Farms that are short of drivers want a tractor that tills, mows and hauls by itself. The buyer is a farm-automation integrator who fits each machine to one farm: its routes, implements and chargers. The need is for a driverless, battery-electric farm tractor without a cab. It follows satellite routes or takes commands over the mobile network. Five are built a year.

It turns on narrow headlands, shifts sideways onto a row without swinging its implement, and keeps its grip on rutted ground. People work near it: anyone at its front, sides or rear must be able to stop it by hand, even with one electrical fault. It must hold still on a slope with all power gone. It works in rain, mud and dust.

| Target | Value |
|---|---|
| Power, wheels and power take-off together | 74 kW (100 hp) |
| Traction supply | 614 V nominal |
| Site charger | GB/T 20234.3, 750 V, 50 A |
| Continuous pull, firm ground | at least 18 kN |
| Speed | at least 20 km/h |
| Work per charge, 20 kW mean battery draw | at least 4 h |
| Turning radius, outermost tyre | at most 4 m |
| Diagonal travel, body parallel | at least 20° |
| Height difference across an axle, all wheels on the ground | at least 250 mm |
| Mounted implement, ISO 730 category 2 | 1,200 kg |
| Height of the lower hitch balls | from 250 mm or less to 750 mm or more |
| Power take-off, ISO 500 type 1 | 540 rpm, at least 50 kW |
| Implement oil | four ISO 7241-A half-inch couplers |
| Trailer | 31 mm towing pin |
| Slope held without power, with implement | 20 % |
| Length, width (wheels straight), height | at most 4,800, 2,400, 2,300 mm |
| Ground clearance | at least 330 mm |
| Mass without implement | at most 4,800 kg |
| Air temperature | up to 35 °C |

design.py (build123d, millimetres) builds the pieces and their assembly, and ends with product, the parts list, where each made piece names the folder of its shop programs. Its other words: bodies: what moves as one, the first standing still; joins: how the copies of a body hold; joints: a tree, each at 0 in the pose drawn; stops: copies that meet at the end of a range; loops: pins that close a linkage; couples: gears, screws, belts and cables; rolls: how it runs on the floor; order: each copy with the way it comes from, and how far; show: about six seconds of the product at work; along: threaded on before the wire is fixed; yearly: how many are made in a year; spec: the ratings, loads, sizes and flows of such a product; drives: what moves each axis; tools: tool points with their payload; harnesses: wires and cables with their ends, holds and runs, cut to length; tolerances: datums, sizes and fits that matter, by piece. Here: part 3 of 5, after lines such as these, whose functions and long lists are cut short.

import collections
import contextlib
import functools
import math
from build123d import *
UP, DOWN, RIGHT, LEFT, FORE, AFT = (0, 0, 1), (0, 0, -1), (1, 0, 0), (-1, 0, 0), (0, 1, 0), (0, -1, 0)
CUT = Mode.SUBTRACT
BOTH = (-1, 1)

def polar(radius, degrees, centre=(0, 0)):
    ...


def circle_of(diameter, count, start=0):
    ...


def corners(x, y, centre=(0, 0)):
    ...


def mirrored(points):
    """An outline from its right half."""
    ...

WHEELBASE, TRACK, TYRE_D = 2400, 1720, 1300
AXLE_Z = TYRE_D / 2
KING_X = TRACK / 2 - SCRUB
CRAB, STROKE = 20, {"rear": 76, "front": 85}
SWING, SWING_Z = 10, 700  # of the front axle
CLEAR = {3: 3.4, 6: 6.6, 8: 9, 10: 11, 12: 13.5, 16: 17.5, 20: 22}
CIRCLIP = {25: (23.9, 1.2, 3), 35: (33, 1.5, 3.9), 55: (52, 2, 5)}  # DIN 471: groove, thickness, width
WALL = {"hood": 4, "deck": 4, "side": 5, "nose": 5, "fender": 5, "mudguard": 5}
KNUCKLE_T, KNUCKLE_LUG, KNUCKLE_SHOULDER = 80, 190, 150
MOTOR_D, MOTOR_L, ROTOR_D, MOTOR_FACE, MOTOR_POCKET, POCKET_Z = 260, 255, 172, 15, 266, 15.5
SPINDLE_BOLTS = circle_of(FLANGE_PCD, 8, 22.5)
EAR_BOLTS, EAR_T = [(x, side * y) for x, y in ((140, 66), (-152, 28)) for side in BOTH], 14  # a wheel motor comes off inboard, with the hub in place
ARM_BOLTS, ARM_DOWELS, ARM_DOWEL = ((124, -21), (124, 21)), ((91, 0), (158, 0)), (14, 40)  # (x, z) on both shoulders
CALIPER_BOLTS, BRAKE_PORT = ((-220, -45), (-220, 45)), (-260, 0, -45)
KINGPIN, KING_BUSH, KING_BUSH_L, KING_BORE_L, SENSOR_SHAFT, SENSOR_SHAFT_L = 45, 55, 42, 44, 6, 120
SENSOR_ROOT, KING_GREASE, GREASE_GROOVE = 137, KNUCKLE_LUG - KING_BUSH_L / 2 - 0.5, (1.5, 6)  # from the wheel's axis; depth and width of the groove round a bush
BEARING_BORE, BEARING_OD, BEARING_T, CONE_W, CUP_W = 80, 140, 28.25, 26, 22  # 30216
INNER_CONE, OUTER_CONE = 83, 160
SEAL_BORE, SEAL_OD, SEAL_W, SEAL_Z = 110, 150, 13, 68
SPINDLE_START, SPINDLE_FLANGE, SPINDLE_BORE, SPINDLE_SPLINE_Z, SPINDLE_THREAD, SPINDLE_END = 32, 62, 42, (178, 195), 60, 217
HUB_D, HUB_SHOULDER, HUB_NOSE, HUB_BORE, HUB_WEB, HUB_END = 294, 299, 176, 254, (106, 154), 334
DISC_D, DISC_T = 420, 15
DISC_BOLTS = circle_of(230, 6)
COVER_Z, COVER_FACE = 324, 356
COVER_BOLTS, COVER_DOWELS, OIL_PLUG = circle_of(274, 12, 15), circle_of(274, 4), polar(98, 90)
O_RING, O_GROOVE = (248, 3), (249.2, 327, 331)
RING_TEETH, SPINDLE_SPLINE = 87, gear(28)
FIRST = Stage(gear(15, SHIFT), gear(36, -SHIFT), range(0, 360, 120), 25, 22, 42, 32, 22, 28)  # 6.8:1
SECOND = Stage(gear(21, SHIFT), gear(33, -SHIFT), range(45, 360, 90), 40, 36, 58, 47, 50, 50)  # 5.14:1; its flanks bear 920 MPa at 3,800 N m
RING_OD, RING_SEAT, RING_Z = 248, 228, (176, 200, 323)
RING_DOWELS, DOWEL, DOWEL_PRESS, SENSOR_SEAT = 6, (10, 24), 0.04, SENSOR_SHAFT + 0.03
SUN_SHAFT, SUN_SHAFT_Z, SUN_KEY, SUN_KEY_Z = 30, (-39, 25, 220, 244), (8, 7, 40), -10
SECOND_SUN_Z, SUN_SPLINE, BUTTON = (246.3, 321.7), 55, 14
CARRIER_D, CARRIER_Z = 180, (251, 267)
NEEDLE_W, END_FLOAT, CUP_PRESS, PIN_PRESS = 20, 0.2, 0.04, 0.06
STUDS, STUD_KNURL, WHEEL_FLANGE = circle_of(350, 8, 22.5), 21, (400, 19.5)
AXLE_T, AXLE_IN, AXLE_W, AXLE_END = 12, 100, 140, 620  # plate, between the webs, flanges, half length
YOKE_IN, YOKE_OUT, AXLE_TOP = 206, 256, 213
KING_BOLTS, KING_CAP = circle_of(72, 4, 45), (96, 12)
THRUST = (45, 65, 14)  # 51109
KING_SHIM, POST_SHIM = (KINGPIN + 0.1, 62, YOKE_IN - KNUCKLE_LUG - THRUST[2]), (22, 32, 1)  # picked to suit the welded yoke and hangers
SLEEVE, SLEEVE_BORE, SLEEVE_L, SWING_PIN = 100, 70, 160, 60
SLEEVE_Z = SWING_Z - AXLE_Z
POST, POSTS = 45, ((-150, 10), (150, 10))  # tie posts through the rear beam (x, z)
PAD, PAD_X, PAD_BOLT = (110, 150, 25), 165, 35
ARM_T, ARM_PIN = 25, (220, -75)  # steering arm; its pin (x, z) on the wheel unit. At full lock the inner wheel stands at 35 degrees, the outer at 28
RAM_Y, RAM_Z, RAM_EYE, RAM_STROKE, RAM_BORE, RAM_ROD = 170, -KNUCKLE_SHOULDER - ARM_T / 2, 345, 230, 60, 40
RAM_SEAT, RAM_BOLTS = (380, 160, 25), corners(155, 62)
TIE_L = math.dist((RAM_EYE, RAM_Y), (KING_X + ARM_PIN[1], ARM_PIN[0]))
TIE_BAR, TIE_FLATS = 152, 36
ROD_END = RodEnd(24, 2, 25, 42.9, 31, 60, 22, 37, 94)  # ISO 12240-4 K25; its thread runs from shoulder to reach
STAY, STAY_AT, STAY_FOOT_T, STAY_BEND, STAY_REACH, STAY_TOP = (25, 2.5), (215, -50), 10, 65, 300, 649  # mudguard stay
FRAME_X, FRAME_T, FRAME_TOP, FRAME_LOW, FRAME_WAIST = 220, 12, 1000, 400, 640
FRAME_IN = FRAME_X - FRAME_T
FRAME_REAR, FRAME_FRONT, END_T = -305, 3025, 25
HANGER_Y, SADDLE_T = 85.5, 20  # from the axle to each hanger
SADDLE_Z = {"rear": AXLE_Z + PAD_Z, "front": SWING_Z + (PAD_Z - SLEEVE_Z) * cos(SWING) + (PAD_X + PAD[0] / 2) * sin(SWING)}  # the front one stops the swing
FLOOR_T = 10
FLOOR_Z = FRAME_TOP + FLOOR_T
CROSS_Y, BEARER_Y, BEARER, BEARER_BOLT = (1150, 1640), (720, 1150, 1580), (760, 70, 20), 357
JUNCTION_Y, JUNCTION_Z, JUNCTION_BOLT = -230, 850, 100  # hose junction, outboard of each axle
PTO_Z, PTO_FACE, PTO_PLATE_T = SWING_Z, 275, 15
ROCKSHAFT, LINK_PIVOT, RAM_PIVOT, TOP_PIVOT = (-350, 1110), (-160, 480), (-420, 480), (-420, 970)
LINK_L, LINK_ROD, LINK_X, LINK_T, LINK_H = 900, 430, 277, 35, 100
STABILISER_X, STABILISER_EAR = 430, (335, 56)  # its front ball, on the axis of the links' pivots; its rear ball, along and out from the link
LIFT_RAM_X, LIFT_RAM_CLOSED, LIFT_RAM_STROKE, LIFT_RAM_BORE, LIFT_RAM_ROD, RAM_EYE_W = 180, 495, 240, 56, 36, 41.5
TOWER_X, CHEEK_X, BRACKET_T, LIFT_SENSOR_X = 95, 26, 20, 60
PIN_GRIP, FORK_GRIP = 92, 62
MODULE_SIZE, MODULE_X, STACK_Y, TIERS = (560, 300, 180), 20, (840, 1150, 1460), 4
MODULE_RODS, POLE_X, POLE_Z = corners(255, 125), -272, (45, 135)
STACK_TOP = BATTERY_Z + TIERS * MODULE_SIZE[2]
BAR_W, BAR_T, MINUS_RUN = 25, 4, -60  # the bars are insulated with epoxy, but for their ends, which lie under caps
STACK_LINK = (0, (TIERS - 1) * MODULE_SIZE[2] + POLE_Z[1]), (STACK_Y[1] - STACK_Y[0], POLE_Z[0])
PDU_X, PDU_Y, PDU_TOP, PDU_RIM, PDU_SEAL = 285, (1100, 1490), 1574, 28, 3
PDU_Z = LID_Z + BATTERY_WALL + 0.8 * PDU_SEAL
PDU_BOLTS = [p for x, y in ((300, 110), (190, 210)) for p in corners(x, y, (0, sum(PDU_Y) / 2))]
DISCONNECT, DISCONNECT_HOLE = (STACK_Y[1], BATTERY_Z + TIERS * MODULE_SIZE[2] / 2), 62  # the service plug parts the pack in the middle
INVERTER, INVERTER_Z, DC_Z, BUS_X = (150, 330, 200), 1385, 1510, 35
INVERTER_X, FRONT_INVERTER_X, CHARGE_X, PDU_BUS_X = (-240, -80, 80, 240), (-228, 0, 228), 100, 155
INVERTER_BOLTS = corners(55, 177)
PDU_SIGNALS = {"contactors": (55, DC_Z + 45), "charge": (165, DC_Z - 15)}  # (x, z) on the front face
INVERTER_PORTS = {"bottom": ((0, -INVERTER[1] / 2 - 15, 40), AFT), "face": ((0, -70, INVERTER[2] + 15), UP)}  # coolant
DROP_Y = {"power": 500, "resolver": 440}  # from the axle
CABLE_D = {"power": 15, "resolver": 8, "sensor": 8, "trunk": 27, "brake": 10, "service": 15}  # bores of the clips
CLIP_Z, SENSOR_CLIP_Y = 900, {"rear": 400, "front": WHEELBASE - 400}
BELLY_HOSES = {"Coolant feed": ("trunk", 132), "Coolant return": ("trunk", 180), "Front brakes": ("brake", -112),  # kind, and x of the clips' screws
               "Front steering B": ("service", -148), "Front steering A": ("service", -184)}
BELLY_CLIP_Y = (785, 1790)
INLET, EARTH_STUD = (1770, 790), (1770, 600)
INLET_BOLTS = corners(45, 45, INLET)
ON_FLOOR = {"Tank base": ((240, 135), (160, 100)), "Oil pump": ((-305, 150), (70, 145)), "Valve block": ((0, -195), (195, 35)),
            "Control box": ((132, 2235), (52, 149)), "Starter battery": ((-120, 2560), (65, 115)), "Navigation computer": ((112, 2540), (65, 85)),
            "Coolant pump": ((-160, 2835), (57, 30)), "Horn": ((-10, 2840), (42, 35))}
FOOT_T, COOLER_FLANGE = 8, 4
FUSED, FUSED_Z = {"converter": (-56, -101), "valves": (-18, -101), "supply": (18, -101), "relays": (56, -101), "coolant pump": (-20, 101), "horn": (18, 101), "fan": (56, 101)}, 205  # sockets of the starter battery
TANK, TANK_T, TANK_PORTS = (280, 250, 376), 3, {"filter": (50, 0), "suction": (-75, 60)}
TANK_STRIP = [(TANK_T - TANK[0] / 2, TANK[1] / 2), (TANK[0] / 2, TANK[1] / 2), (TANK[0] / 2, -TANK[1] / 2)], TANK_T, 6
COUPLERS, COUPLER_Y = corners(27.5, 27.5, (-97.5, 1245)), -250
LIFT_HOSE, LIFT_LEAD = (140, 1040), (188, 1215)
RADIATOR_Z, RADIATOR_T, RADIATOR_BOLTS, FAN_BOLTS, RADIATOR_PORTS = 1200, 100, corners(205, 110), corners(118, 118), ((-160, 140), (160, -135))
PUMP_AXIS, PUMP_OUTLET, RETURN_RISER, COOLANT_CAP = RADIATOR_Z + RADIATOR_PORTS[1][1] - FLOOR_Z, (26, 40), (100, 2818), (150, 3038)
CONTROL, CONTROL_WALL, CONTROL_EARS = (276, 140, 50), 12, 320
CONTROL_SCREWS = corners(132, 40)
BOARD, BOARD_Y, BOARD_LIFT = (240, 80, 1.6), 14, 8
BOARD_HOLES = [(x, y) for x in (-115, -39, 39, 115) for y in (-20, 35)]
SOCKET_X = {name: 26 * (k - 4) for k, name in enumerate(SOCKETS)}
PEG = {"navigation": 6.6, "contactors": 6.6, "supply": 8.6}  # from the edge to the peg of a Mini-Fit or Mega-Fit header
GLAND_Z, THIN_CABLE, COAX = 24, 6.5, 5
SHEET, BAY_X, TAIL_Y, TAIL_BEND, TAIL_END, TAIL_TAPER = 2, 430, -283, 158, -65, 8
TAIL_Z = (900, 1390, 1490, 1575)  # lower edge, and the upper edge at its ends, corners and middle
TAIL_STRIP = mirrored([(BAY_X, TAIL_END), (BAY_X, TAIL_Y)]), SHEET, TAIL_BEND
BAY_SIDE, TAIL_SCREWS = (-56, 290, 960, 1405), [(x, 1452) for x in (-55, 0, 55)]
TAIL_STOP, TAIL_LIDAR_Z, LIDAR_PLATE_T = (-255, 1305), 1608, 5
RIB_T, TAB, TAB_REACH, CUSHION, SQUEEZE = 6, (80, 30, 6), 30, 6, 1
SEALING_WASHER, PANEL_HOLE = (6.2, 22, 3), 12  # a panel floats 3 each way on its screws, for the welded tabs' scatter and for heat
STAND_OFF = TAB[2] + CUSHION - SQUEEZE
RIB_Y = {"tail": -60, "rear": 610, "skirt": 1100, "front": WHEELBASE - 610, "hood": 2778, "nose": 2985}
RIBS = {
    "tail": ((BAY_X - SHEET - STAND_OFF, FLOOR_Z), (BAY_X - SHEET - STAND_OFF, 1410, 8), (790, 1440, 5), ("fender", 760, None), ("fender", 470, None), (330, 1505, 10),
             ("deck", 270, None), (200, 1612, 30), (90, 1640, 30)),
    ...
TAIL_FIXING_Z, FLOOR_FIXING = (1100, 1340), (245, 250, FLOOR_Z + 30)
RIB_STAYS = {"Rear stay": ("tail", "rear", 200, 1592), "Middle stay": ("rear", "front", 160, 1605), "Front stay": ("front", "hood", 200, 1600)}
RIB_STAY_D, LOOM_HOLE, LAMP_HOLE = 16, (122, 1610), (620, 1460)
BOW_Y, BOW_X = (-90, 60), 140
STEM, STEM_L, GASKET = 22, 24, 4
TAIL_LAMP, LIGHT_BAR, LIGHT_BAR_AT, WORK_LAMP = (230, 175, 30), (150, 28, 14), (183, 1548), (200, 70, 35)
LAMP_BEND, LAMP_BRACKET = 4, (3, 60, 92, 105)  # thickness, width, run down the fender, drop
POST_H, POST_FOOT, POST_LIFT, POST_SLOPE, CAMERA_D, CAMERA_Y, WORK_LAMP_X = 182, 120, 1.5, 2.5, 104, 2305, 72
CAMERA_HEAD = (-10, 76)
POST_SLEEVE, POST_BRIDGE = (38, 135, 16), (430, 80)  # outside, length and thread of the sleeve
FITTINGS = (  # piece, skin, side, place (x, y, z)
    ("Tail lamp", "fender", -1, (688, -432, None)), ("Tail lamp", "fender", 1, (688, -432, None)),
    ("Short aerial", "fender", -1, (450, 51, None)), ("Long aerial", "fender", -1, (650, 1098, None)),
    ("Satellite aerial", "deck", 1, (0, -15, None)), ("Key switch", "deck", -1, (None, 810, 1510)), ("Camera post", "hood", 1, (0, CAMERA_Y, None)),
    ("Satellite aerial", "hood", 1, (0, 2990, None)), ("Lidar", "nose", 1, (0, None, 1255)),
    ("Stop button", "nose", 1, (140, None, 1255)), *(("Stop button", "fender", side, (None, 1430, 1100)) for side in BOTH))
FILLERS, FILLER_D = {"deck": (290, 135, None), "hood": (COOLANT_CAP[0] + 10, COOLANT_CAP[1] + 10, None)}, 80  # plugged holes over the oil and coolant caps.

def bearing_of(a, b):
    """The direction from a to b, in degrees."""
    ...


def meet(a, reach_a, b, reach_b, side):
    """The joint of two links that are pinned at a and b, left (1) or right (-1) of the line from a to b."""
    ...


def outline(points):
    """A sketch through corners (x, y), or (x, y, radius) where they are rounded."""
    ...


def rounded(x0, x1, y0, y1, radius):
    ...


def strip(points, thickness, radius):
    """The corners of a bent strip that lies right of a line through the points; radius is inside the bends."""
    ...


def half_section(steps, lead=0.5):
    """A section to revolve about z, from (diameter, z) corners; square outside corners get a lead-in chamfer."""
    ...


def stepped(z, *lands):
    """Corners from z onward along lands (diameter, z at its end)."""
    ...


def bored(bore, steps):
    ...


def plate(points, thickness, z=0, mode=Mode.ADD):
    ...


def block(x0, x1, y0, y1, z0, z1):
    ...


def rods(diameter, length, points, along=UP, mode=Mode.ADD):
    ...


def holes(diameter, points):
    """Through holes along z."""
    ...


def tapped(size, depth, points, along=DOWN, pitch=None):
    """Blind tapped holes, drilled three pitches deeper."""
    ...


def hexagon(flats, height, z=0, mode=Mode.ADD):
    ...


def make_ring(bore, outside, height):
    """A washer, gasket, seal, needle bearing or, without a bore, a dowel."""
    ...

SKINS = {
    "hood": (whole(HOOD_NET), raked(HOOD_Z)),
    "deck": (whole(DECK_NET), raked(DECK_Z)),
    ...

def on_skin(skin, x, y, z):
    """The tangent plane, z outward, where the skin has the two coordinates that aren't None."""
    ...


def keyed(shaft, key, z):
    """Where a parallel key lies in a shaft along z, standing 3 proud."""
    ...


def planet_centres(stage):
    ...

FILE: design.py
def make_battery_module():
    with BuildPart() as module:
        plate(rounded(-MODULE_SIZE[0] / 2, MODULE_SIZE[0] / 2, -MODULE_SIZE[1] / 2, MODULE_SIZE[1] / 2, 15), MODULE_SIZE[2])
        holes(CLEAR[10], MODULE_RODS)
        rods(20, 12, [(POLE_X - MODULE_X, 0, z) for z in POLE_Z], RIGHT)
        rods(8, 15, [(POLE_X - MODULE_X, 0, z) for z in POLE_Z], RIGHT, CUT)
    return module.part


def bus_bar(*points):
    with BuildPart() as bar:
        with BuildSketch():
            for a, b in zip(points, points[1:]):
                SlotCenterPoint((Vector(a) + Vector(b)) / 2, a, BAR_W)
        extrude(amount=BAR_T)
        holes(CLEAR[8], [points[0], points[-1]])
    return bar.part


def make_module_link():
    return bus_bar((0, 0), (0, MODULE_SIZE[2] + POLE_Z[0] - POLE_Z[1]))


def make_stack_link():
    return bus_bar(*STACK_LINK)


def make_minus_bar():
    top = TIERS * MODULE_SIZE[2] + POLE_Z[0]
    return bus_bar((0, POLE_Z[0]), (MINUS_RUN, POLE_Z[0]), (MINUS_RUN, top - 20), (STACK_Y[1] - STACK_Y[0] - 40, top - 20), (STACK_Y[1] - STACK_Y[0], top))


def pdu_sockets():
    """The high-voltage sockets (x, y) on the rear and the front face."""
    return [(x, PDU_Y[0]) for x in INVERTER_X], [(x, PDU_Y[1]) for x in (*FRONT_INVERTER_X, CHARGE_X)]


def pdu_outline(rim):
    return rounded(-PDU_X - rim, PDU_X + rim, PDU_Y[0] - rim, PDU_Y[1] + rim, 15)


def make_distribution_unit():
    with BuildPart() as unit:
        plate(pdu_outline(0), PDU_TOP - PDU_Z, PDU_Z)
        plate(pdu_outline(PDU_RIM), 5, PDU_Z)
        holes(CLEAR[6], PDU_BOLTS)
        add([block(POLE_X, POLE_X + 28, y - 14, y + 14, STACK_TOP + 30, PDU_Z) for y in STACK_Y[1:]])
        rods(8, 15, [(POLE_X, y, STACK_TOP + POLE_Z[0]) for y in STACK_Y[1:]], RIGHT, CUT)
        for sockets, out in zip(pdu_sockets(), (AFT, FORE)):
            rods(44, 15, [(*p, DC_Z) for p in sockets], out)
            rods(16, 15, [(PDU_BUS_X, sockets[0][1], DC_Z + 45)], out)
        rods(16, 15, [(x, PDU_Y[1], z) for x, z in PDU_SIGNALS.values()], FORE)
        rods(16, 5, [(-PDU_X, DISCONNECT[0], DC_Z)], LEFT)  # interlock
    return unit.part


def make_distribution_gasket():
    with BuildPart() as gasket:
        plate(pdu_outline(PDU_RIM), PDU_SEAL)
        plate(pdu_outline(0), PDU_SEAL, mode=CUT)
        holes(CLEAR[6], PDU_BOLTS)
    return gasket.part


# ---------------------------------------------------------------- electrics

def power_case(sockets):
    """Its back lies on z = 0; y is up."""
    width, height, depth = INVERTER
    plate(rounded(-width / 2, width / 2, -height / 2 - 22, height / 2 + 22, 10), 5)
    plate(rounded(-width / 2, width / 2, -height / 2, height / 2, 10), depth)
    holes(CLEAR[6], INVERTER_BOLTS)
    rods(32, 20, [(0, DC_Z - INVERTER_Z)], DOWN)
    rods(16, 10, [(side * BUS_X, DC_Z - INVERTER_Z, depth) for side in BOTH])
    for y, size in zip(DROP_Y.values(), sockets):
        rods(size, 10, [(0, -height / 2, RIB_Y["rear"] - RIB_T / 2 - y)], AFT)


def make_inverter():
    with BuildPart() as case:
        power_case((44, 16))
        for mouth, out in INVERTER_PORTS.values():
            rods(22, 20, [mouth], -Vector(out))
    return case.part


def make_converter():
    with BuildPart() as case:
        power_case((44,))
        add([block(x - 4, x + 4, -INVERTER[1] / 2, 90, INVERTER[2] - 45, INVERTER[2]) for x in range(-56, 57, 14)], mode=CUT)  # fins
    return case.part


def clip_reach(kind):
    """From a clip's screw to the middle of its cable: along the wall, and out from it."""
    return CABLE_D[kind] / 2 + 10, CABLE_D[kind] / 2 + 2


def clip_screws(axle):
    cables = {kind: y if axle == "rear" else WHEELBASE - y for kind, y in DROP_Y.items()} | {"sensor": SENSOR_CLIP_Y[axle]}
    return {kind: (y - clip_reach(kind)[0], CLIP_Z) for kind, y in cables.items()}


def make_cable_clip(kind):
    x, z = clip_reach(kind)
    with BuildPart() as clip:
        plate([(-7.5, -7.5, 7), (x, -7.5), (x, 7.5), (-7.5, 7.5, 7)], 1.6)
        rods(2 * z - 0.4, 15, [(x, -7.5, z)], FORE)
        rods(CABLE_D[kind], 15, [(x, -7.5, z)], FORE, CUT)
        holes(CLEAR[6], [(0, 0)])
    return clip.part


def make_charge_inlet():
    with BuildPart() as inlet:
        plate(rounded(-56, 56, -56, 56, 10), 5)
        rods(96, 70, [(0, 0)])
        rods(104, 10, [(0, 0, 70)])  # its flap
        rods(28, 70, [(0, 0, 35)], FORE)
        rods(14, 60, [(-28, 0, 20)], FORE)  # signals
        rods(14, 60, [(0, 0, 16)], AFT)  # earth
        holes(CLEAR[6], [(y - INLET[0], z - INLET[1]) for y, z in INLET_BOLTS])
    return inlet.part


def foot(unit):
    x, y = ON_FLOOR[unit][1]
    plate(rounded(-x - 12, x + 12, -y - 12, y + 12, 10), FOOT_T)
    holes(CLEAR[8], corners(x, y))


def make_starter_battery():
    with BuildPart() as battery:
        foot("Starter battery")
        plate(rounded(-83, 83, -98, 98, 8), 230)
        plate(rounded(-70, 70, -80, 80, 8), 250)  # the lid of the fuses and relays
        add([block(x - 16, x + 16, -abs(y), abs(y), FUSED_Z - 14, FUSED_Z + 14) for x, y in FUSED.values()])
    return battery.part


def make_navigation_computer():
    with BuildPart() as computer:
        foot("Navigation computer")
        plate(rounded(-90, 90, -70, 70, 8), 80)
        add([block(x - 4, x + 4, -70, 70, 68, 80) for x in range(0, 80, 14)], mode=CUT)
        rods(8, 8, [(-70, y, 80) for y in (-45, -15, 15, 45)])
        rods(16, 8, [(-35, y, 80) for y in (-48, -16, 16, 48)])
    return computer.part


def make_horn():
    with BuildPart() as horn:
        foot("Horn")
        revolve(half_section(bored(0, stepped(0, (50, 30), (84, 48), (30, 54))), 2), Axis.Z)
    return horn.part


def control_outline(inset=0):
    x, y = CONTROL[0] / 2 - inset, CONTROL[1] / 2 - inset
    return rounded(-x, x, -y, y, 11)


def make_control_box():
    with BuildPart() as box:
        plate(rounded(-CONTROL_EARS / 2, CONTROL_EARS / 2, -CONTROL[1] / 2, CONTROL[1] / 2, 11), FOOT_T)
        plate(control_outline(), CONTROL[2])
        plate(control_outline(CONTROL_WALL), CONTROL[2], FOOT_T + 2, CUT)
        holes(CLEAR[8], corners(*ON_FLOOR["Control box"][1][::-1]))
        tapped(6, 14, [(*p, CONTROL[2]) for p in CONTROL_SCREWS])
        holes(3, [(x, BOARD_Y + y) for x, y in BOARD_HOLES])
        rods(16, CONTROL_WALL, [(x, -CONTROL[1] / 2, GLAND_Z) for x in SOCKET_X.values()], FORE, CUT)
    return box.part


def make_control_lid():
    with BuildPart() as lid:
        plate(control_outline(), 4)
        holes(CLEAR[6], CONTROL_SCREWS)
    return lid.part


def make_control_gasket():
    with BuildPart() as gasket:
        plate(control_outline(), 2)
        plate(control_outline(CONTROL_WALL), 2, mode=CUT)
        holes(CLEAR[6], CONTROL_SCREWS)
    return gasket.part


def make_controller_board():
    with BuildPart() as board:
        plate(rounded(-BOARD[0] / 2, BOARD[0] / 2, -BOARD[1] / 2, BOARD[1] / 2, 3), BOARD[2])
        holes(3.2, BOARD_HOLES)
        holes(3, [(x, PEG.get(name, 4.6) - BOARD[1] / 2) for name, x in SOCKET_X.items()])
    return board.part


def make_cable_gland():
    with BuildPart() as gland:
        revolve(half_section(bored(0, stepped(-8, (16, 0), (15.2, 5.5), (21.2, 20)) + [(15.2, 25)]), 0), Axis.Z)
        hexagon(19, 3.5)
        holes(THIN_CABLE + 0.3, [(0, 0)])
    return gland.part


# ---------------------------------------------------------------- hydraulics and cooling

def make_tank_base():
    x, y = ON_FLOOR["Tank base"][1]
    with BuildPart() as base:
        plate(rounded(-x - 12, x + 12, -TANK[1] / 2 - 8, TANK[1] / 2 + 8, 10), FOOT_T)
        holes(CLEAR[8], corners(x, y))
    return base.part


def make_tank_wall():
    with BuildPart() as wall:
        plate(strip(*TANK_STRIP), TANK[2])
    return wall.part


def make_tank_top():
    with BuildPart() as top:
        plate(rounded(-TANK[0] / 2 - 6, TANK[0] / 2 + 6, -TANK[1] / 2 - 6, TANK[1] / 2 + 6, 8), FOOT_T)
        for port in TANK_PORTS.values():
            holes(66, [port])
            holes(8, [(port[0] + side * 46, port[1]) for side in BOTH])
    return top.part


def tank_insert(head, height, depth):
    """A flanged fitting that hangs in the tank, with its port toward -x."""
    with BuildPart() as insert:
        plate(rounded(-58, 58, -40, 40, 30), FOOT_T)
        revolve(half_section(bored(0, stepped(-depth, (64, 0), (head, height))), 2), Axis.Z)
        rods(36, 40, [(0, 0, 60)], LEFT)
        holes(CLEAR[8], [(-46, 0), (46, 0)])
    return insert.part


def make_oil_pump():
    with BuildPart() as pump:
        foot("Oil pump")
        rods(180, 205, [(0, -80, 96)], FORE)
        add(block(-50, 50, -175, -80, 46, 146))
        add(block(40, 105, 40, 122, 12, 100))
        rods(28, 18, [(105, 100, 34)], RIGHT)
        rods(16, 12, [(0, 125, 160)], FORE)
    return pump.part


def make_valve_block():
    x0, y0 = ON_FLOOR["Valve block"][0]
    with BuildPart() as valves:
        foot("Valve block")
        plate(rounded(-170, 170, COUPLER_Y - y0, 30, 4), 280)
        rods(22, 16, [(x - x0, COUPLER_Y - y0, z - FLOOR_Z) for x, z in COUPLERS], FORE, CUT)
        rods(38, 60, [(x, 30, 200) for x in range(-135, 140, 54)], FORE)  # solenoids
        add(block(-165, -5, -45, 25, 280, 320))  # their driver
        with Locations((95, 0, 335)):
            Sphere(60)  # brake accumulator
    return valves.part


def make_coupler():
    with BuildPart() as coupler:
        revolve(half_section(bored(0, stepped(-13, (22, 0), (27, 40), (34, 80)))), Axis.Z)
        hexagon(27.5, 12)
    return coupler.part


def make_dust_cap():
    with BuildPart() as cap:
        revolve(half_section([(0, 0), (33.4, 0), (33.4, -18), (40, -18), (40, 8), (0, 8)], 1), Axis.Z)
    return cap.part


def make_hose_junction():
    """It hangs under a floor, at z = 0."""
    with BuildPart() as junction:
        plate(rounded(-JUNCTION_BOLT - 15, JUNCTION_BOLT + 15, -45, 45, 8), FOOT_T, -FOOT_T)
        plate(rounded(-85, 85, -45, 45, 4), FRAME_TOP - JUNCTION_Z + 25, JUNCTION_Z - FRAME_TOP - 25)
        holes(CLEAR[8], [(-JUNCTION_BOLT, 0), (JUNCTION_BOLT, 0)])
    return junction.part


def make_radiator():
    cap = -COOLANT_CAP[0], 165, RADIATOR_T / 2
    with BuildPart() as radiator:
        plate(rounded(-215, 215, -125, 125, 6), COOLER_FLANGE)
        plate(rounded(-192, 192, -165, 165, 8), RADIATOR_T)
        add([block(-145, 145, y - 4, y + 4, 0, RADIATOR_T) for y in range(-144, 150, 16)], mode=CUT)
        add(block(-145, 145, -165, 165, 0, 3), mode=CUT)  # the core lies back from its tanks
        rods(25, 30, RADIATOR_PORTS, DOWN)
        rods(66, 230, [cap], FORE)  # header tank
        rods(46, 255, [cap], FORE)
        holes(CLEAR[6], RADIATOR_BOLTS)
    return radiator.part


def make_fan():
    with BuildPart() as fan:
        plate(rounded(-146, 146, -146, 146, 60), COOLER_FLANGE)
        rods(290, 50, [(0, 0)])
        holes(282, [(0, 0)])
        holes(CLEAR[6], FAN_BOLTS)
        rods(100, 32, [(0, 0, 42)])
        with Locations((0, 0, 46)), PolarLocations(94, 4):
            Box(98, 12, 8)
        add([Pos(0, 0, 46) * make_ring(d, d + 5, 4) for d in range(116, 270, 21)])  # finger guard
        rods(10, 30, [(0, 0, 42)], UP, CUT)
    return fan.part


def make_fan_wheel():
    with BuildPart() as wheel:
        rods(100, 32, [(0, 0, 8)])
        rods(9.95, 31.9, [(0, 0, 40)])
        with Locations((0, 0, 24)), PolarLocations(87, 7):
            Box(96, 54, 3, rotation=(28, 0, 0))
    return wheel.part


def make_coolant_pump():
    with BuildPart() as pump:
        foot("Coolant pump")
        add(block(-25, 25, -40, 20, 0, PUMP_AXIS))
        rods(84, 104, [(0, -48, PUMP_AXIS)], FORE)
        rods(25, 78, [(0, 0, PUMP_AXIS)], FORE)
        rods(25, PUMP_AXIS + 12, [(*PUMP_OUTLET, PUMP_AXIS)], DOWN)
    return pump.part


# ---------------------------------------------------------------- ribs

def reflected(plane):
    """The place of a piece's mirror image on the other side of the tractor."""
    flip = lambda v: Vector(-v.X, v.Y, v.Z)
    return Plane(flip(plane.origin), x_dir=-flip(plane.x_dir), z_dir=flip(plane.z_dir))


def sided(plane, side):
    return reflected(plane) if plane.origin.X * side < -1 else plane


def fixing(rib, skin, x, z):
    """The tangent plane at a screw that holds a panel on a rib, on the right."""
    return sided(on_skin(skin, x, RIB_Y[rib] + math.copysign(TAB_REACH, RIB_Y[rib] - WHEELBASE / 2), z), 1)


def fixings(skin, side):
    """The ribs that carry a panel, each with the place of a screw."""
    return [(rib, sided(fixing(rib, *corner), side)) for rib, half in RIBS.items() for corner in half if corner[0] == skin]


def mudguard_fixings(bow):
    return [on_skin("mudguard", end * BOW_X, bow + math.copysign(TAB_REACH, -bow), None) for end in (1, -1)]


def fitting_seat(piece, skin, side, place):
    seat = sided(on_skin(skin, *place), side)
    return Plane(seat.origin + Vector(0, 0, POST_LIFT)) if piece == "Camera post" else seat


def panel_holes(skin, side=0):
    if skin == "mudguard":
        return [(seat, PANEL_HOLE) for bow in BOW_Y for seat in mudguard_fixings(bow)]
    sides = [side] if side else BOTH
    found = [(seat, PANEL_HOLE) for s in sides for _, seat in fixings(skin, s)]
    found += [(fitting_seat(*fitting), STEM + 0.5) for fitting in FITTINGS if fitting[1] == skin and fitting[2] in sides]
    found += [(sided(on_skin(skin, *place), 1), FILLER_D) for name, place in FILLERS.items() if name == skin]
    return [(sided(seat, abs(side)), diameter) for seat, diameter in found]


def tab_edge(skin, screw, y, thickness=RIB_T):
    """The two corners of a rib's edge on which the tab for a screw lies."""
    seat = screw.offset(-WALL[skin] - STAND_OFF)
    faces = [seat.origin + seat.y_dir * (y + face * thickness / 2 - seat.origin.Y) / seat.y_dir.Y for face in BOTH]
    low = min(faces, key=lambda p: p.X * seat.z_dir.X + p.Z * seat.z_dir.Z)
    return [(low.X + reach * seat.x_dir.X, low.Z + reach * seat.x_dir.Z) for reach in (TAB[1] / 2 + 2, -TAB[1] / 2 - 2)]


def rib_half(rib, thickness=RIB_T):
    return [p for corner in RIBS[rib] for p in (tab_edge(corner[0], fixing(rib, *corner), RIB_Y[rib], thickness) if corner[0] in SKINS else [corner])]


def rib_plate(rib):
    plate(mirrored(rib_half(rib)), RIB_T, -RIB_T / 2)
    for *between, x, z in RIB_STAYS.values():
        if rib in between:
            holes(CLEAR[8], mirrored([(x, z)]))


def make_tail_rib():
    with BuildPart() as rib:
        rib_plate("tail")
        plate(rounded(-350, 350, FLOOR_Z + 25, 1430, 50), RIB_T, -RIB_T / 2, CUT)
        plate(rounded(-230, 230, 1470, 1570, 30), RIB_T, -RIB_T / 2, CUT)
        holes(30, mirrored([LAMP_HOLE]))
    return rib.part


def bulkhead(rib, inverters):
    with BuildPart() as wall:
        rib_plate(rib)
        plate(rounded(-160, 160, FLOOR_Z + 40, 1160, 40), RIB_T, -RIB_T / 2, CUT)
        holes(6, [(middle + x, INVERTER_Z + z) for middle in inverters for x, z in INVERTER_BOLTS])
        holes(50, [(x, DC_Z) for x in inverters])
        holes(44, mirrored([LOOM_HOLE]))
    return wall.part


def make_rear_rib():
    return bulkhead("rear", INVERTER_X)


def make_front_rib():
    return bulkhead("front", FRONT_INVERTER_X)


def make_hood_rib():
    with BuildPart() as rib:
        rib_plate("hood")
        plate(mirrored([(195, FLOOR_Z + 30, 30), (290, 1400, 100), (270, 1560, 50)]), RIB_T, -RIB_T / 2, CUT)
    return rib.part


def make_nose_rib():
    with BuildPart() as rib:
        rib_plate("nose")
        holes(282, [(0, RADIATOR_Z)])
        holes(6, [(x, RADIATOR_Z + z) for x, z in RADIATOR_BOLTS + FAN_BOLTS])
        holes(30, [(-x, RADIATOR_Z + z) for x, z in RADIATOR_PORTS])
    return rib.part


def make_outrigger():
    with BuildPart() as arm:
        plate(rib_half("skirt", FLOOR_T), FLOOR_T, -FLOOR_T / 2)
    return arm.part

def make_mudguard_bow():
    front, rear = (tab_edge("mudguard", seat, BOW_Y[0]) for seat in mudguard_fixings(BOW_Y[0]))
    x, z = STAY_AT[0], STAY_TOP
    with BuildPart() as bow:
        plate([(x + 16, z - 28, 15), (x + 30, z + 14, 15), *front, (0, 722, 300), *rear, (rear[1][0] + 6, 672, 5), (0, 692, 400), (BOW_X, 668, 300)], RIB_T, -RIB_T / 2)
        holes(STAY[0] + 0.4, [(x, z)])
    return bow.part


def make_tab():
    with BuildPart() as tab:
        plate(rounded(-TAB[1] / 2, TAB[1] / 2, -TAB[0] / 2, TAB[0] / 2, 8), TAB[2])
        holes(6, [(0, 0)])
    return tab.part


def rib_stay(name):
    length = RIB_Y[RIB_STAYS[name][1]] - RIB_Y[RIB_STAYS[name][0]] - RIB_T
    with BuildPart() as stay:
        rods(RIB_STAY_D, length, [(0, 0)])
        tapped(8, 16, [(0, 0, 0)], UP)
        tapped(8, 16, [(0, 0, length)])
    return stay.part


def make_rear_stay():
    return rib_stay("Rear stay")


def make_middle_stay():
    return rib_stay("Middle stay")


def make_front_stay():
    return rib_stay("Front stay")


# ---------------------------------------------------------------- rear bay

def side_screw(y, z, tab=DOWN):
    return Plane((BAY_X, y, z), x_dir=tab, z_dir=RIGHT)


def tail_fixings():
    """On the right: what carries each screw, and its place."""
    return [*(("tail", side_screw(RIB_Y["tail"] - TAB_REACH, z)) for z in TAIL_FIXING_Z), ("floor", Plane((FLOOR_FIXING[0], TAIL_Y, FLOOR_FIXING[2]), x_dir=RIGHT, z_dir=AFT))]


def bay_fixings():
    return [*(("tail", side_screw(RIB_Y["tail"] + TAB_REACH, z + 40)) for z in TAIL_FIXING_Z), ("floor", side_screw(*FLOOR_FIXING[1:], FORE))]


def make_tail_panel():
    low, end, corner, top = TAIL_Z
    flat = BAY_X - TAIL_BEND - SHEET
    with BuildPart() as panel:
        plate(strip(*TAIL_STRIP), top - low, low)
        for side in BOTH:
            extrude(Plane.XZ * outline([(side * (flat - TAIL_TAPER), top), (side * flat, corner), (side * 500, corner), (side * 500, top)]), 400, dir=AFT, mode=CUT)
        extrude(Plane.YZ * outline([(TAIL_Y + TAIL_BEND + SHEET, corner), (TAIL_END, end), (TAIL_END, corner)]), 500, both=True, mode=CUT)
        extrude(Plane.XZ * outline(mirrored([(FRAME_X + 4, low), (FRAME_X + 4, FLOOR_Z, 6)])), 400, dir=AFT, mode=CUT)
        for x, z in mirrored([LIFT_HOSE]):
            extrude(Plane.XZ * outline(rounded(x - 18, x + 18, low, z + 18, 16)), 400, dir=AFT, mode=CUT)
        for diameter, points in ((38, COUPLERS), (STEM + 0.5, [*mirrored([LIGHT_BAR_AT]), TAIL_STOP]), (CLEAR[6], TAIL_SCREWS), (18, [LIFT_LEAD])):
            rods(diameter, SHEET, [(x, TAIL_Y, z) for x, z in points], FORE, CUT)
        for seat in (sided(screw, side) for _, screw in tail_fixings() for side in BOTH):
            rods(PANEL_HOLE, SHEET, [seat.origin], -seat.z_dir, CUT)
    return panel.part


def make_edge_trim():
    """A U profile on the lower edge of the tail panel, round its right corner, which is the origin."""
    with BuildPart() as trim:
        for wall, mode in ((3, Mode.ADD), (-0.15, CUT)):
            plate(strip([(wall, 200), (wall, -wall), (-200, -wall)], SHEET + 2 * wall, TAIL_BEND - wall), 16, -max(wall, 0), mode)
    return trim.part


def make_lidar_plate():
    with BuildPart() as bracket:
        plate(mirrored([(70, TAIL_SCREWS[0][1] - 16, 8), (70, TAIL_Z[-1] - 10, 8), (30, TAIL_LIDAR_Z + 25, 15)]), LIDAR_PLATE_T)
        holes(6, TAIL_SCREWS)
        holes(STEM + 0.5, [(0, TAIL_LIDAR_Z)])
    return bracket.part


def make_bay_side():
    with BuildPart() as side:
        plate(rounded(*BAY_SIDE, 10), SHEET)
        holes(PANEL_HOLE, [(screw.origin.Y, screw.origin.Z) for _, screw in bay_fixings()])
    return side.part


# ---------------------------------------------------------------- lamps, aerials, sensors

def stem():
    rods(STEM, STEM_L, [(0, 0)], DOWN)


def turned_fitting(*profile):
    """A round fitting from its corners (radius, z) above the stem."""
    with BuildPart() as fitting:
        revolve(Plane.XZ * outline([(0, 0), *profile, (0, profile[-1][1])]), Axis.Z)
        stem()
    return fitting.part


def make_tail_lamp():
    width, length, height = TAIL_LAMP
    lens = lambda k: mirrored([(k * width / 2, -k * length / 2, k * 40), (k * (width / 2 - 25), k * length / 2, k * 55)])
    with BuildPart() as lamp:
        loft([Pos(0, 0, share * height) * outline(lens(size)) for share, size in ((0, 1), (0.6, 0.9), (1, 0.62))])
        stem()
    return lamp.part


def make_light_bar():
    with BuildPart() as lamp:
        plate(rounded(-LIGHT_BAR[0] / 2, LIGHT_BAR[0] / 2, -LIGHT_BAR[1] / 2, LIGHT_BAR[1] / 2, 8), LIGHT_BAR[2])
        fillet(lamp.edges().group_by(Axis.Z)[-1], 4)
        stem()
    return lamp.part


def make_work_lamp():
    width, height, depth = WORK_LAMP
    with BuildPart() as lamp:
        plate([(x + WORK_LAMP_X, *rest) for x, *rest in mirrored([(width / 2 - 8, -height / 2, 28), (width / 2, height / 2, 12)])], depth)
        fillet(lamp.edges().group_by(Axis.Z)[-1], 6)
        with Locations([(WORK_LAMP_X + side * 38, 0, depth + 25) for side in BOTH]):
            Sphere(32, mode=CUT)  # the two reflectors
        stem()
    return lamp.part


def lamp_bracket_seat():
    """Under the left tail lamp: x runs down the fender, y out of it, z is level."""
    lamp = fitting_seat(*FITTINGS[0]).offset(-WALL["fender"] - GASKET + SQUEEZE)
    level = lamp.z_dir.cross(Vector(DOWN))
    return Plane(lamp.origin, x_dir=lamp.z_dir.cross(level) * -1, z_dir=-level)


def lamp_bracket_line():
    _, _, run, drop = LAMP_BRACKET
    return [(-25, 0), (run, 0), polar(drop + 25, -lamp_bracket_seat().x_dir.get_angle(Vector(DOWN)), (run, 0))]


def work_lamp_seat():
    """On the bracket."""
    _, knee, end = (Vector(p) for p in lamp_bracket_line())
    down = (end - knee).normalized()
    return Plane(knee + down * LAMP_BRACKET[3], x_dir=DOWN, z_dir=Vector(UP).cross(down))


def make_lamp_bracket():
    thickness, width, _, _ = LAMP_BRACKET
    with BuildPart() as bracket:
        plate(strip(lamp_bracket_line(), thickness, LAMP_BEND), width, -width / 2)
        rods(STEM + 0.5, thickness, [(0, 0)], AFT, CUT)
        rods(STEM + 0.5, thickness, [work_lamp_seat().origin], -work_lamp_seat().z_dir, CUT)
    return bracket.part


def make_aerial(height):
    return turned_fitting((17, 0), (16, 12, 3), (6, 20, 4), (4, height, 3))


def make_satellite_aerial():
    return turned_fitting((30, 0), (34, 8), (67.5, 12, 2), (67.5, 28, 8), (30, 42, 60))


def make_key_switch():
    with BuildPart() as switch:
        add(turned_fitting((22.5, 0), (22.5, 9, 4)))
        add(block(-1.2, 1.2, -6, 6, 0, 9), mode=CUT)
    return switch.part


def make_stop_button():
    return turned_fitting((15, 0), (15, 12), (11, 12), (11, 22), (20, 22), (20, 36, 8))


def make_lidar():
    with BuildPart() as lidar:
        plate(rounded(-55, 55, -28, 28, 12), 60)
        fillet(lidar.edges().group_by(Axis.Z)[-1], 6)
        stem()
    return lidar.part


def camera_post_section():
    return Plane.XZ * outline([(8, -STEM_L), (STEM / 2 - 1, -STEM_L), (STEM / 2, 1 - STEM_L), (STEM / 2, 0), (POST_FOOT / 2, 0), (POST_FOOT / 2, 40, 12), (47.5, 75, 60), (47.5, POST_H, 3),
                               (STEM / 2, POST_H), (STEM / 2, POST_H - 28), (STEM / 2 - 0.75, POST_H - 28), (STEM / 2 - 0.75, POST_H - 34), (8, POST_H - 34)])


def make_camera_post():
    with BuildPart() as post:
        revolve(camera_post_section(), Axis.Z)
    return post.part


def post_sleeve_section():
    outside, length, thread = POST_SLEEVE
    return half_section([(STEM, 0), (outside - 2, 0), (outside, 1), (outside, length - 8), (outside - 8, length), (16, length), (16, thread + 6),
                         (STEM - 1.5, thread + 6), (STEM - 1.5, thread), (STEM, thread)], 0)


def make_post_sleeve():
    """The nut of the camera post. It reaches down into the bridge, so that a knock on the camera doesn't bend the hood."""
    with BuildPart() as sleeve:
        revolve(post_sleeve_section(), Axis.Z)
        rods(6, POST_SLEEVE[0], [(-POST_SLEEVE[0] / 2, 0, 60)], RIGHT, CUT)  # for a pin spanner
    return sleeve.part


def make_post_bridge():
    x, y = (size / 2 for size in POST_BRIDGE)
    with BuildPart() as bridge:
        plate(rounded(-x, x, -y, y, 8), RIB_T)
        holes(44, [(0, 0)])
    return bridge.part


def make_post_gasket():
    """A wedge that levels the post on the hood."""
    top = GASKET - SQUEEZE
    with BuildPart() as pad:
        rods(POST_FOOT, 10, [(0, 0, top)], DOWN)
        holes(STEM, [(0, 0)])
        add(Pos(0, 0, -POST_LIFT - SQUEEZE) * Rot(POST_SLOPE, 0, 0) * block(-70, 70, -70, 70, -20, 0), mode=CUT)
    return pad.part


def make_camera():
    """A pan base with an arm on its right, on which the head tilts."""
    x, z = CAMERA_HEAD
    with BuildPart() as camera:
        add(turned_fitting((44, 0), (44, 14, 6)))
        extrude(Plane.XZ * outline([(20, 2), (44, 2), (62, 30, 30), (62, z + 32, 26), (20, z + 44, 6)]), 30, both=True)
        add(Pos(x, 0, z) * Rot(90, 0, 0) * Solid.revolve((Plane.XZ * outline([(0, -65), (CAMERA_D / 2, -65, 20), (CAMERA_D / 2, 55, 45), (0, 55)])).face(), 360, Axis.Z))
        rods(56, 4, [(x, 65, z)], AFT, CUT)  # its window
    return camera.part


# ---------------------------------------------------------------- assembly

PLACES, BODIES = collections.defaultdict(list), collections.defaultdict(list)
JOINS, JOINTS, LOOPS, COUPLES, STOPS, DRIVES, ORDER = [], [], [], [], [], [], [[]]
SITES, NAMES = {}, {}  # what the wiring and the hoses are led to


def seat(point, z_dir=UP, x_dir=None):
    return Plane(Vector(point), x_dir=x_dir or (FORE if abs(Vector(z_dir).normalized().X) > 0.999 else RIGHT if not Vector(z_dir).X else None), z_dir=z_dir).location


def at_z(points, z, z_dir=UP):
    return [seat((*p, z), z_dir) for p in points]


class Site:
    """A frame of reference on one body. Pieces are put there in the order of assembly."""

    def __init__(self, body, place=Location()):
        self.body, self.place = body, place

    def moved(self, place):
        return Site(self.body, self.place * place)

    def point(self, *xyz):
        return [round(c, 3) for c in (self.place * Pos(*xyz)).position]

    def way(self, direction):
        return [round(c, 6) for c in ((self.place * Pos(*direction)).position - self.place.position).normalized()]

    def link(self, body, place, axis=UP, kind="hinge", **words):
        """A new body on a joint of the same name."""
        site = SITES[body] = Site(body, self.place * place)
        JOINTS.append({"name": body, "type": kind, "on": self.body, "moves": body, "at": site.point(0, 0, 0), "axis": site.way(axis), **words})
        return site

    def pinned_to(self, other, point, axis):
        LOOPS.append({"between": [self.body, other.body], "at": self.point(*point), "axis": self.way(axis)})

    def ball_on(self, other, point):
        LOOPS.append({"between": [self.body, other.body], "at": self.point(*point), "type": "ball"})

    def lay(self, piece, place=Location()):
        PLACES[piece].append(self.place * place)
        name = f"{piece}-{len(PLACES[piece])}"
        BODIES[self.body].append(name)
        SITES[name] = self.moved(place)
        return name

    def bring(self, names, come=None, travel=80):
        """come: the side that they come from, a list of moves from their place outward, or how they are fitted in place."""
        if isinstance(come, list):
            way = {"path": [list(Vector(self.way(move)) * Vector(move).length) for move in come]}
        else:
            way = {"in_place": come} if isinstance(come, str) else {"from": self.way(come), "travel": travel} if come else {}
        ORDER[-1].append({"put": names, **way})

    def put(self, piece, places=Location(), come=None, travel=80, **joins):
        """One step. Each join names the copy, or for each place the copy, that the piece is joined to."""
        names = [self.lay(piece, place) for place in (places if isinstance(places, list) else [places])]
        self.bring(names, come, travel)
        for kind, others in joins.items():
            JOINS.extend([name, others[k] if isinstance(others, list) else others, kind] for k, name in enumerate(names))
        return names if isinstance(places, list) else names[0]

    def fit(self, piece, place, travel=80, **joins):
        """A piece that goes in along its own axis."""
        return self.moved(place).put(piece, Location(), UP, travel, **joins)

    def bolts(self, size, length, points, come=UP, travel=3):
        return self.put(f"Bolt M{size}x{length}", [seat(p, come) for p in points], come, length + travel)

    @contextlib.contextmanager
    def group(self, name, come, travel=80):
        """What is put inside is built aside, and then brought in as one."""
        ORDER.append([])
        yield
        steps = ORDER.pop()
        ORDER[-1].append({"group": name, "steps": steps})
        self.bring([f"@{name}"], come, travel)


FRAME = Site("frame")
AXLES = {"rear": Pos(0, 0, AXLE_Z), "front": Pos(0, WHEELBASE, AXLE_Z) * Rot(0, 0, 180)}
HAND = {-1: "left", 1: "right"}


def facing(axle):
    return 1 if axle == "rear" else -1


def across(y):
    """For a plate drawn in x and z, whose front face lies at y."""
    return seat((0, y, 0), AFT)


def lengthwise(x, thickness=0):
    """For a plate drawn in y and z, whose inner face lies at x."""
    return seat((x - thickness * (x < 0), 0, 0), RIGHT)


def clevis(middle, thickness):
    """The places of two lugs for a hitch pin, on both sides of the tractor."""
    return [lengthwise(side * x, thickness) for side in BOTH for x in (middle - PIN_GRIP / 2, middle + PIN_GRIP / 2 - thickness)]


def weld_tabs(site, screws, wall, carriers):
    for carrier, screw in screws:
        tab = site.fit("Tab", screw.offset(-wall - STAND_OFF).location, 15, weld=carriers[carrier])
        NAMES[tuple(site.point(*screw.origin))] = tab


def stick_cushions(site, screws, wall):
    for _, screw in screws:
        site.fit("Cushion", screw.offset(TAB[2] - wall - STAND_OFF).location, 20, glue=NAMES[tuple(site.point(*screw.origin))])


def drive_screws(site, screws):
    for _, screw in screws:
        site.fit("Sealing washer", screw.offset(-0.2 * SEALING_WASHER[2]).location, 20)
        site.fit("Panel screw", screw.offset(0.8 * SEALING_WASHER[2]).location, 25)


def weld_frame():
    sides = FRAME.put("Frame side", [lengthwise(side * FRAME_IN, FRAME_T) for side in BOTH])
    left = sides[0]
    belly = FRAME.put("Belly plate", Pos(0, 0, FRAME_LOW - FLOOR_T), DOWN, weld=left)
    JOINS.append([belly, sides[1], "weld"])
    FRAME.put("Cross plate", [across(y) for y in CROSS_Y], UP, 700, weld=left)
    FRAME.put("Motor plate", across(PTO_FACE), UP, 500, weld=left)
    for axle, place in AXLES.items():
        y = place.position.Y
        hangers = FRAME.put("Hanger", [seat((0, y + end * HANGER_Y, 0), (0, end, 0), (-end, 0, 0)) for end in BOTH], UP, 450, weld=left)
        saddle = FRAME.put("Axle saddle", Pos(0, y, SADDLE_Z[axle]), RIGHT, 500, weld=left)
        JOINS.extend([saddle, hanger, "weld"] for hanger in hangers)
    FRAME.put("Battery bearer", [Pos(0, y, FRAME_WAIST) for y in BEARER_Y], UP, 400, weld=left)
    back = FRAME.put("Rear plate", across(FRAME_REAR), AFT, weld=left)
    FRAME.put("Front plate", across(FRAME_FRONT + END_T), FORE, weld=left)
    floors = [FRAME.put(floor, Pos(0, 0, FRAME_TOP), UP, weld=left) for floor in ("Rear floor", "Front floor")]
    JOINS.extend([[name, sides[1], "weld"] for name, other, _ in JOINS if other == left and name != belly])

    towers = FRAME.put("Tower rib", [lengthwise(side * TOWER_X, BRACKET_T) for side in BOTH], AFT, 150, weld=back)
    housing = FRAME.put("Rockshaft housing", seat((0, *ROCKSHAFT), RIGHT), UP, weld=towers[0])
    JOINS.append([housing, towers[1], "weld"])
    FRAME.put("Top link cheek", [lengthwise(side * CHEEK_X, BRACKET_T) for side in BOTH], AFT, 150, weld=back)
    FRAME.put("Cylinder lug", clevis(LIFT_RAM_X, END_T), AFT, weld=back)
    FRAME.put("Top link hook", come=UP, travel=350, weld=housing)

    carriers = {rib: FRAME.put(f"{rib.title()} rib", across(y), UP, weld=floors[y > WHEELBASE / 2]) for rib, y in RIB_Y.items() if rib != "skirt"}
    for side, plate_ in zip(BOTH, sides):
        carriers |= {"floor": floors[0], "skirt": FRAME.put("Outrigger", seat((0, RIB_Y["skirt"], 0), (0, -side, 0), (side, 0, 0)), (side, 0, 0), 200, weld=plate_)}
        for skin, wall in WALL.items():
            weld_tabs(FRAME, fixings(skin, side), wall, carriers)
        weld_tabs(FRAME, [(carrier, sided(screw, side)) for carrier, screw in tail_fixings() + bay_fixings()], SHEET, carriers)


def fit_hose_clips():
    for site in (FRAME.moved(seat((0, PTO_FACE - PTO_PLATE_T, PTO_Z), AFT)), *(FRAME.moved(Pos(0, y, FRAME_LOW)) for y in BELLY_CLIP_Y)):
        for name, (kind, x) in BELLY_HOSES.items():
            NAMES.setdefault((name, "clips"), []).append(site.fit(f"Cable clip {CABLE_D[kind]}", Pos(x, 0) * Rot(0, 0, 180 * (x > 0)), 30))
        site.bolts(6, 12, [(x, 0, 1.6) for _, x in BELLY_HOSES.values()], travel=30)


def fit_planets(carrier, holder, stage, kind, z, wheel):
    """Planets on headed pins, which are pressed into the carrier from its inboard face at z. Each planet gets its needle bearings first, alone on the press table."""
    foot_z, centres = z - 1 - END_FLOAT - stage.length, planet_centres(stage)
    turns = [angle - (angle * RING_TEETH + 180) / stage.planet[0] for angle in stage.angles]
    sites = [carrier.link(f"{wheel} {kind.lower()} planet {k + 1}", Pos(*p, foot_z) * Rot(0, 0, turns[k])) for k, p in enumerate(centres)]
    carrier.put(f"{kind} thrust washer", at_z(centres, z - 1), DOWN)
    planets, rows = [], stage.length // NEEDLE_W
    for site in sites:
        with site.group(site.body, DOWN):
            planets.append(site.put(f"{kind} planet"))
            for row, come in zip(range(rows), (DOWN, UP)):
                site.put(f"{kind} needle bearing", Pos(0, 0, (row + 0.5) * stage.length / rows - NEEDLE_W / 2), come, press=planets[-1])
    carrier.put(f"{kind} planet pin", at_z(centres, z), DOWN, 100, press=holder)
    return list(zip(sites, planets))


def build_wheel_unit(knuckle, corner, up):
    """up: 1 where the unit's y points up, -1 where it points down."""
    wheel, rotor, carrier = (knuckle.link(f"{corner} {name}", Location()) for name in ("wheel", "rotor", "carrier"))
    body = knuckle.put("Knuckle")
    for end in BOTH:
        knuckle.fit("Kingpin bush", seat((0, end * (KNUCKLE_LUG - KING_BUSH_L - 0.5), 0), (0, end, 0)), press=body)
        knuckle.fit("Grease nipple", seat((0, end * KING_GREASE, -KNUCKLE_T / 2), DOWN))
    with knuckle.group(f"{corner} spindle", UP):
        knuckle.put("Sun seal", Pos(0, 0, SPINDLE_START), DOWN, 20, press=knuckle.put("Spindle"))
    knuckle.bolts(16, 45, [(*p, SPINDLE_FLANGE) for p in SPINDLE_BOLTS])
    motor = [knuckle.lay("Wheel motor", Pos(0, 0, MOTOR_FACE)), rotor.lay("Wheel motor rotor", Pos(0, 0, MOTOR_FACE))]
    knuckle.bring(motor, DOWN)
    knuckle.bolts(12, 35, [(*p, -KNUCKLE_T / 2 - EAR_T) for p in EAR_BOLTS], DOWN)

    with wheel.group(f"{corner} hub", UP, 170):
        hub = wheel.put("Hub")
        flange = wheel.put("Wheel flange", Pos(0, 0, HUB_WEB[1]), UP, 200, weld=hub)
        wheel.put("Wheel stud", at_z(STUDS, HUB_WEB[1]), DOWN, 160, press=flange)
        for z, out in ((INNER_CONE + BEARING_T, DOWN), (OUTER_CONE - BEARING_T, UP)):
            rings = [wheel.lay("Bearing cup", seat((0, 0, z), out)), knuckle.lay("Bearing cone", seat((0, 0, z), out))]
            wheel.bring(rings, out, 220)
            JOINS.append([rings[0], hub, "press"])
        wheel.put("Hub seal", Pos(0, 0, SEAL_Z), DOWN, press=hub)
        wheel.put("Brake disc", Pos(0, 0, HUB_WEB[0] - DISC_T), DOWN)
        wheel.bolts(12, 35, [(*p, HUB_WEB[0] - DISC_T) for p in DISC_BOLTS], DOWN)
    with knuckle.group(f"{corner} ring", UP, 190):
        holder = knuckle.put("Ring carrier")
        ring = knuckle.put("Ring gear", Rot(0, 0, 180), UP)
        for x, y in circle_of(RING_OD - 2 * DOWEL[1] - 2, RING_DOWELS):
            knuckle.fit("Dowel", seat((x, y, (RING_Z[0] + RING_Z[1]) / 2), (x, y, 0), UP), 30, press=holder)
    knuckle.put("Tab washer", Pos(0, 0, RING_Z[1]), UP, 150)
    knuckle.put("Spindle nut", Pos(0, 0, RING_Z[1] + 1.5), UP, 150)
    with rotor.group(f"{corner} sun", UP, 390):
        sun = rotor.put("Sun shaft")
        rotor.fit("Sun key", keyed(SUN_SHAFT, SUN_KEY, SUN_KEY_Z), 20, press=sun)
    with carrier.group(f"{corner} first stage", UP, 130):
        holder = carrier.put("First carrier")
        second_sun = carrier.put("Second sun", come=UP)
        carrier.put("Circlip 55", Pos(0, 0, CARRIER_Z[0] - CIRCLIP[SUN_SPLINE][1] - 0.05), DOWN, 20, clamp=second_sun)
        for z, out in zip(SECOND_SUN_Z, (DOWN, UP)):
            carrier.fit("Thrust button", seat((0, 0, z), out), 20, press=second_sun)
        first = fit_planets(carrier, holder, FIRST, "First", CARRIER_Z[0], corner)
    wheel.put("Dowel", at_z(COVER_DOWELS, HUB_END - DOWEL[1] / 2), UP, press=hub)
    with wheel.group(f"{corner} second stage", UP, 80):
        cover = wheel.put("Hub cover")
        wheel.put("O-ring", Pos(0, 0, (O_GROOVE[1] + O_GROOVE[2]) / 2), DOWN, 20)
        second = fit_planets(wheel, cover, SECOND, "Second", COVER_Z, corner)
    wheel.bolts(10, 40, [(*p, COVER_FACE) for p in COVER_BOLTS])
    wheel.fit("Oil plug", Pos(*OIL_PLUG, COVER_FACE))
    NAMES[corner, "caliper"] = knuckle.put("Caliper", come=LEFT, travel=120)
    knuckle.bolts(16, 110, [(*p, -KNUCKLE_T / 2) for p in CALIPER_BOLTS], DOWN)

    knuckle.put("Arm dowel", [seat((x, up * (ARM_DOWEL[1] / 2 - KNUCKLE_SHOULDER), z), (0, -up, 0)) for x, z in ARM_DOWELS], (0, -up, 0), press=body)
    knuckle.put("Steering arm", seat((0, up * RAM_Z, 0), AFT), (0, -up, 0))
    knuckle.bolts(16, 50, [(x, -up * (KNUCKLE_SHOULDER + ARM_T), z) for x, z in ARM_BOLTS], (0, -up, 0))

    for stage, planets, arm, shaft, pinion in ((SECOND, second, wheel, carrier, second_sun), (FIRST, first, carrier, rotor, sun)):
        COUPLES.append({"follows": shaft.body, "drive": arm.body, "ratio": 1 + RING_TEETH / stage.sun[0], "between": [pinion, planets[0][1]], "planet": True})
        COUPLES.extend({"follows": site.body, "drive": arm.body, "ratio": -RING_TEETH / stage.planet[0], "between": [name, ring], "planet": True} for site, name in planets)
    DRIVES.append({"joint": wheel.body, "by": motor, "rated": 3800, "peak": 7600, "speed": 648, "brake": True})
    NAMES.update({(corner, "motor"): motor[0], (corner, "knuckle"): body})


def weld_axle(beam, rigid):
    webs = beam.put("Axle web", [across(y) for y in (-AXLE_IN / 2, AXLE_IN / 2 + AXLE_T)])
    first = len(JOINS)
    for side in BOTH:
        end = beam.moved(Rot(0, 0, 90 - 90 * side))
        end.put("Yoke liner", across(0), RIGHT, 320, weld=webs[0])
        end.put("Kingpin block", [seat((KING_X, 0, way * YOKE_IN), (0, 0, way)) for way in BOTH], RIGHT, 100, weld=webs[0])
    sleeve = beam.put("Axle sleeve", seat((0, 0, SLEEVE_Z), FORE), FORE, 180, weld=webs[0])
    if rigid:
        beam.put("Tie post", [seat((x, POST_SHIM[2] / 2, z), FORE) for x, z in POSTS], FORE, 180, weld=webs[0])
    top = beam.put("Axle top", across(0), UP, weld=webs[0])
    beam.put("Axle bottom", Pos(0, 0, -YOKE_OUT - AXLE_T), DOWN, weld=webs[0])
    JOINS.extend([[name, webs[1], "weld"] for name, *_ in JOINS[first:]])
    pads = beam.put("Axle pad", [Pos(side * PAD_X, 0, AXLE_TOP + AXLE_T) for side in BOTH], UP, weld=top)
    beam.put("Ram seat", seat((0, AXLE_IN / 2 + AXLE_T, RAM_Z), FORE), FORE, weld=webs[1])
    if rigid:
        for lug, middle, thickness in (("Link lug", LINK_X, END_T), ("Stabiliser lug", STABILISER_X, BRACKET_T)):
            FRAME.put(lug, clevis(middle, thickness), AFT, weld=webs[0])
    else:
        for end in BOTH:
            beam.fit("Swing bush", seat((0, end * SLEEVE_L / 2, SLEEVE_Z), (0, end, 0)), press=sleeve)
    return pads


def build_axle(axle):
    """The beam with its steering and both wheel units."""
    beam = SITES[axle] = (FRAME.moved(AXLES[axle]) if axle == "rear" else
                          FRAME.link("swing", AXLES[axle] * Pos(0, 0, SLEEVE_Z), AFT, range=[-SWING, SWING], holds_by="load").moved(Pos(0, 0, -SLEEVE_Z)))
    pads = weld_axle(beam, axle == "rear")
    if axle == "front":
        STOPS.extend({"joint": "swing", "at": side * SWING, "between": [pad, "Axle saddle-2"]} for side, pad in zip(BOTH, pads))

    stroke = STROKE[axle]
    ends = [side * RAM_STROKE / 2 - stroke for side in BOTH]
    ram = beam.link(f"{axle} steering", Pos(stroke, RAM_Y, RAM_Z), RIGHT, "slide", range=ends)
    cylinder = [beam.lay("Steering cylinder", Pos(0, RAM_Y, RAM_Z)), ram.lay("Steering rod")]
    beam.bring(cylinder, FORE)
    beam.bolts(16, 40, [(x, AXLE_IN / 2 + AXLE_T + RAM_SEAT[2] + 20, RAM_Z + z) for x, z in RAM_BOLTS], FORE)
    DRIVES.append({"joint": ram.body, "by": cylinder, "rated": 18800, "peak": 25100, "speed": 70, "brake": True})  # at 120 and 160 bar; lock valves hold it
    STOPS.extend({"joint": ram.body, "at": end, "between": cylinder[::-1]} for end in ends)

    ball_z = RAM_Z - (ARM_T + ROD_END.ball_w) / 2
    for side in BOTH:
        corner = f"{HAND[side * facing(axle)]} {axle}"
        king, eye = (side * KING_X, 0), (stroke + side * RAM_EYE, RAM_Y)
        pin = meet(eye, TIE_L, king, math.hypot(*ARM_PIN), side)
        turn = bearing_of(king, pin) - bearing_of((0, 0), (side * ARM_PIN[1], ARM_PIN[0]))
        knuckle = beam.link(f"{corner} kingpin", Pos(*king) * Rot(0, 0, turn) * seat((0, 0, 0), (side, 0, 0)), (0, side, 0))
        with beam.group(f"{corner} unit", (side, 0, 0), 450):
            build_wheel_unit(knuckle, corner, side)
            for end in BOTH:
                lug = seat((0, side * end * KNUCKLE_LUG, 0), (0, side * end, 0))
                races = [knuckle.lay("Thrust race", lug), beam.lay("Thrust shaft washer", seat((*king, end * (KNUCKLE_LUG + THRUST[2] - 4)), (0, 0, end)))]
                beam.bring(races, (0, 0, end))
                knuckle.fit("Dust ring", lug, press=races[0])
                beam.fit("Kingpin shim", seat((*king, end * (KNUCKLE_LUG + THRUST[2])), (0, 0, end)))
        for end in BOTH:
            cap = beam.moved(seat((*king, end * YOKE_OUT), (0, 0, end), (-side, 0, 0)))
            sensed = end > 0 and corner.startswith("left")
            cap.fit("Sensor kingpin" if sensed else "Kingpin", Location(), 120)
            cap.bolts(10, 30, [(*p, KING_CAP[1]) for p in KING_BOLTS])
            if sensed:
                root = knuckle.moved(seat((0, side * SENSOR_ROOT, 0), (0, side, 0)))
                shaft = root.fit("Sensor shaft", Location(), 160, glue=NAMES[corner, "knuckle"])  # with retaining compound
                root.fit("Magnet", Pos(0, 0, SENSOR_SHAFT_L), glue=shaft)
                NAMES[axle, "sensor"] = cap.fit("Angle sensor", Pos(0, 0, KING_CAP[1]) * Rot(0, 0, -side * 35))

        tie = Site(ram.body, beam.place).link(f"{corner} tie rod", Pos(*eye, ball_z) * Rot(0, 0, bearing_of(eye, pin)))
        tie.pinned_to(knuckle, (TIE_L, 0, 0), UP)
        with tie.group(tie.body, DOWN, 150):
            tie.put("Tie rod", seat((TIE_L / 2, 0, 0), RIGHT))
            for holder, end in ((ram, tie), (knuckle, tie.moved(Pos(TIE_L, 0) * Rot(0, 0, 180)))):
                end.fit("Jam nut", seat(((TIE_L - TIE_BAR) / 2, 0, 0), LEFT))
                end.bring([end.lay("Rod end"), Site(holder.body, end.place).lay("Rod end ball")], LEFT)
        for holder, point in ((ram, eye), (knuckle, pin)):
            joint = Site(holder.body, beam.place * Pos(*point))
            joint.fit("Fitted bolt", Pos(0, 0, RAM_Z + ARM_T / 2), 95)
            joint.fit("Washer M24", seat((0, 0, ball_z - ROD_END.ball_w / 2), DOWN), 40)
            joint.fit("Lock nut M24", seat((0, 0, ball_z - ROD_END.ball_w / 2 - 4), DOWN), 40)
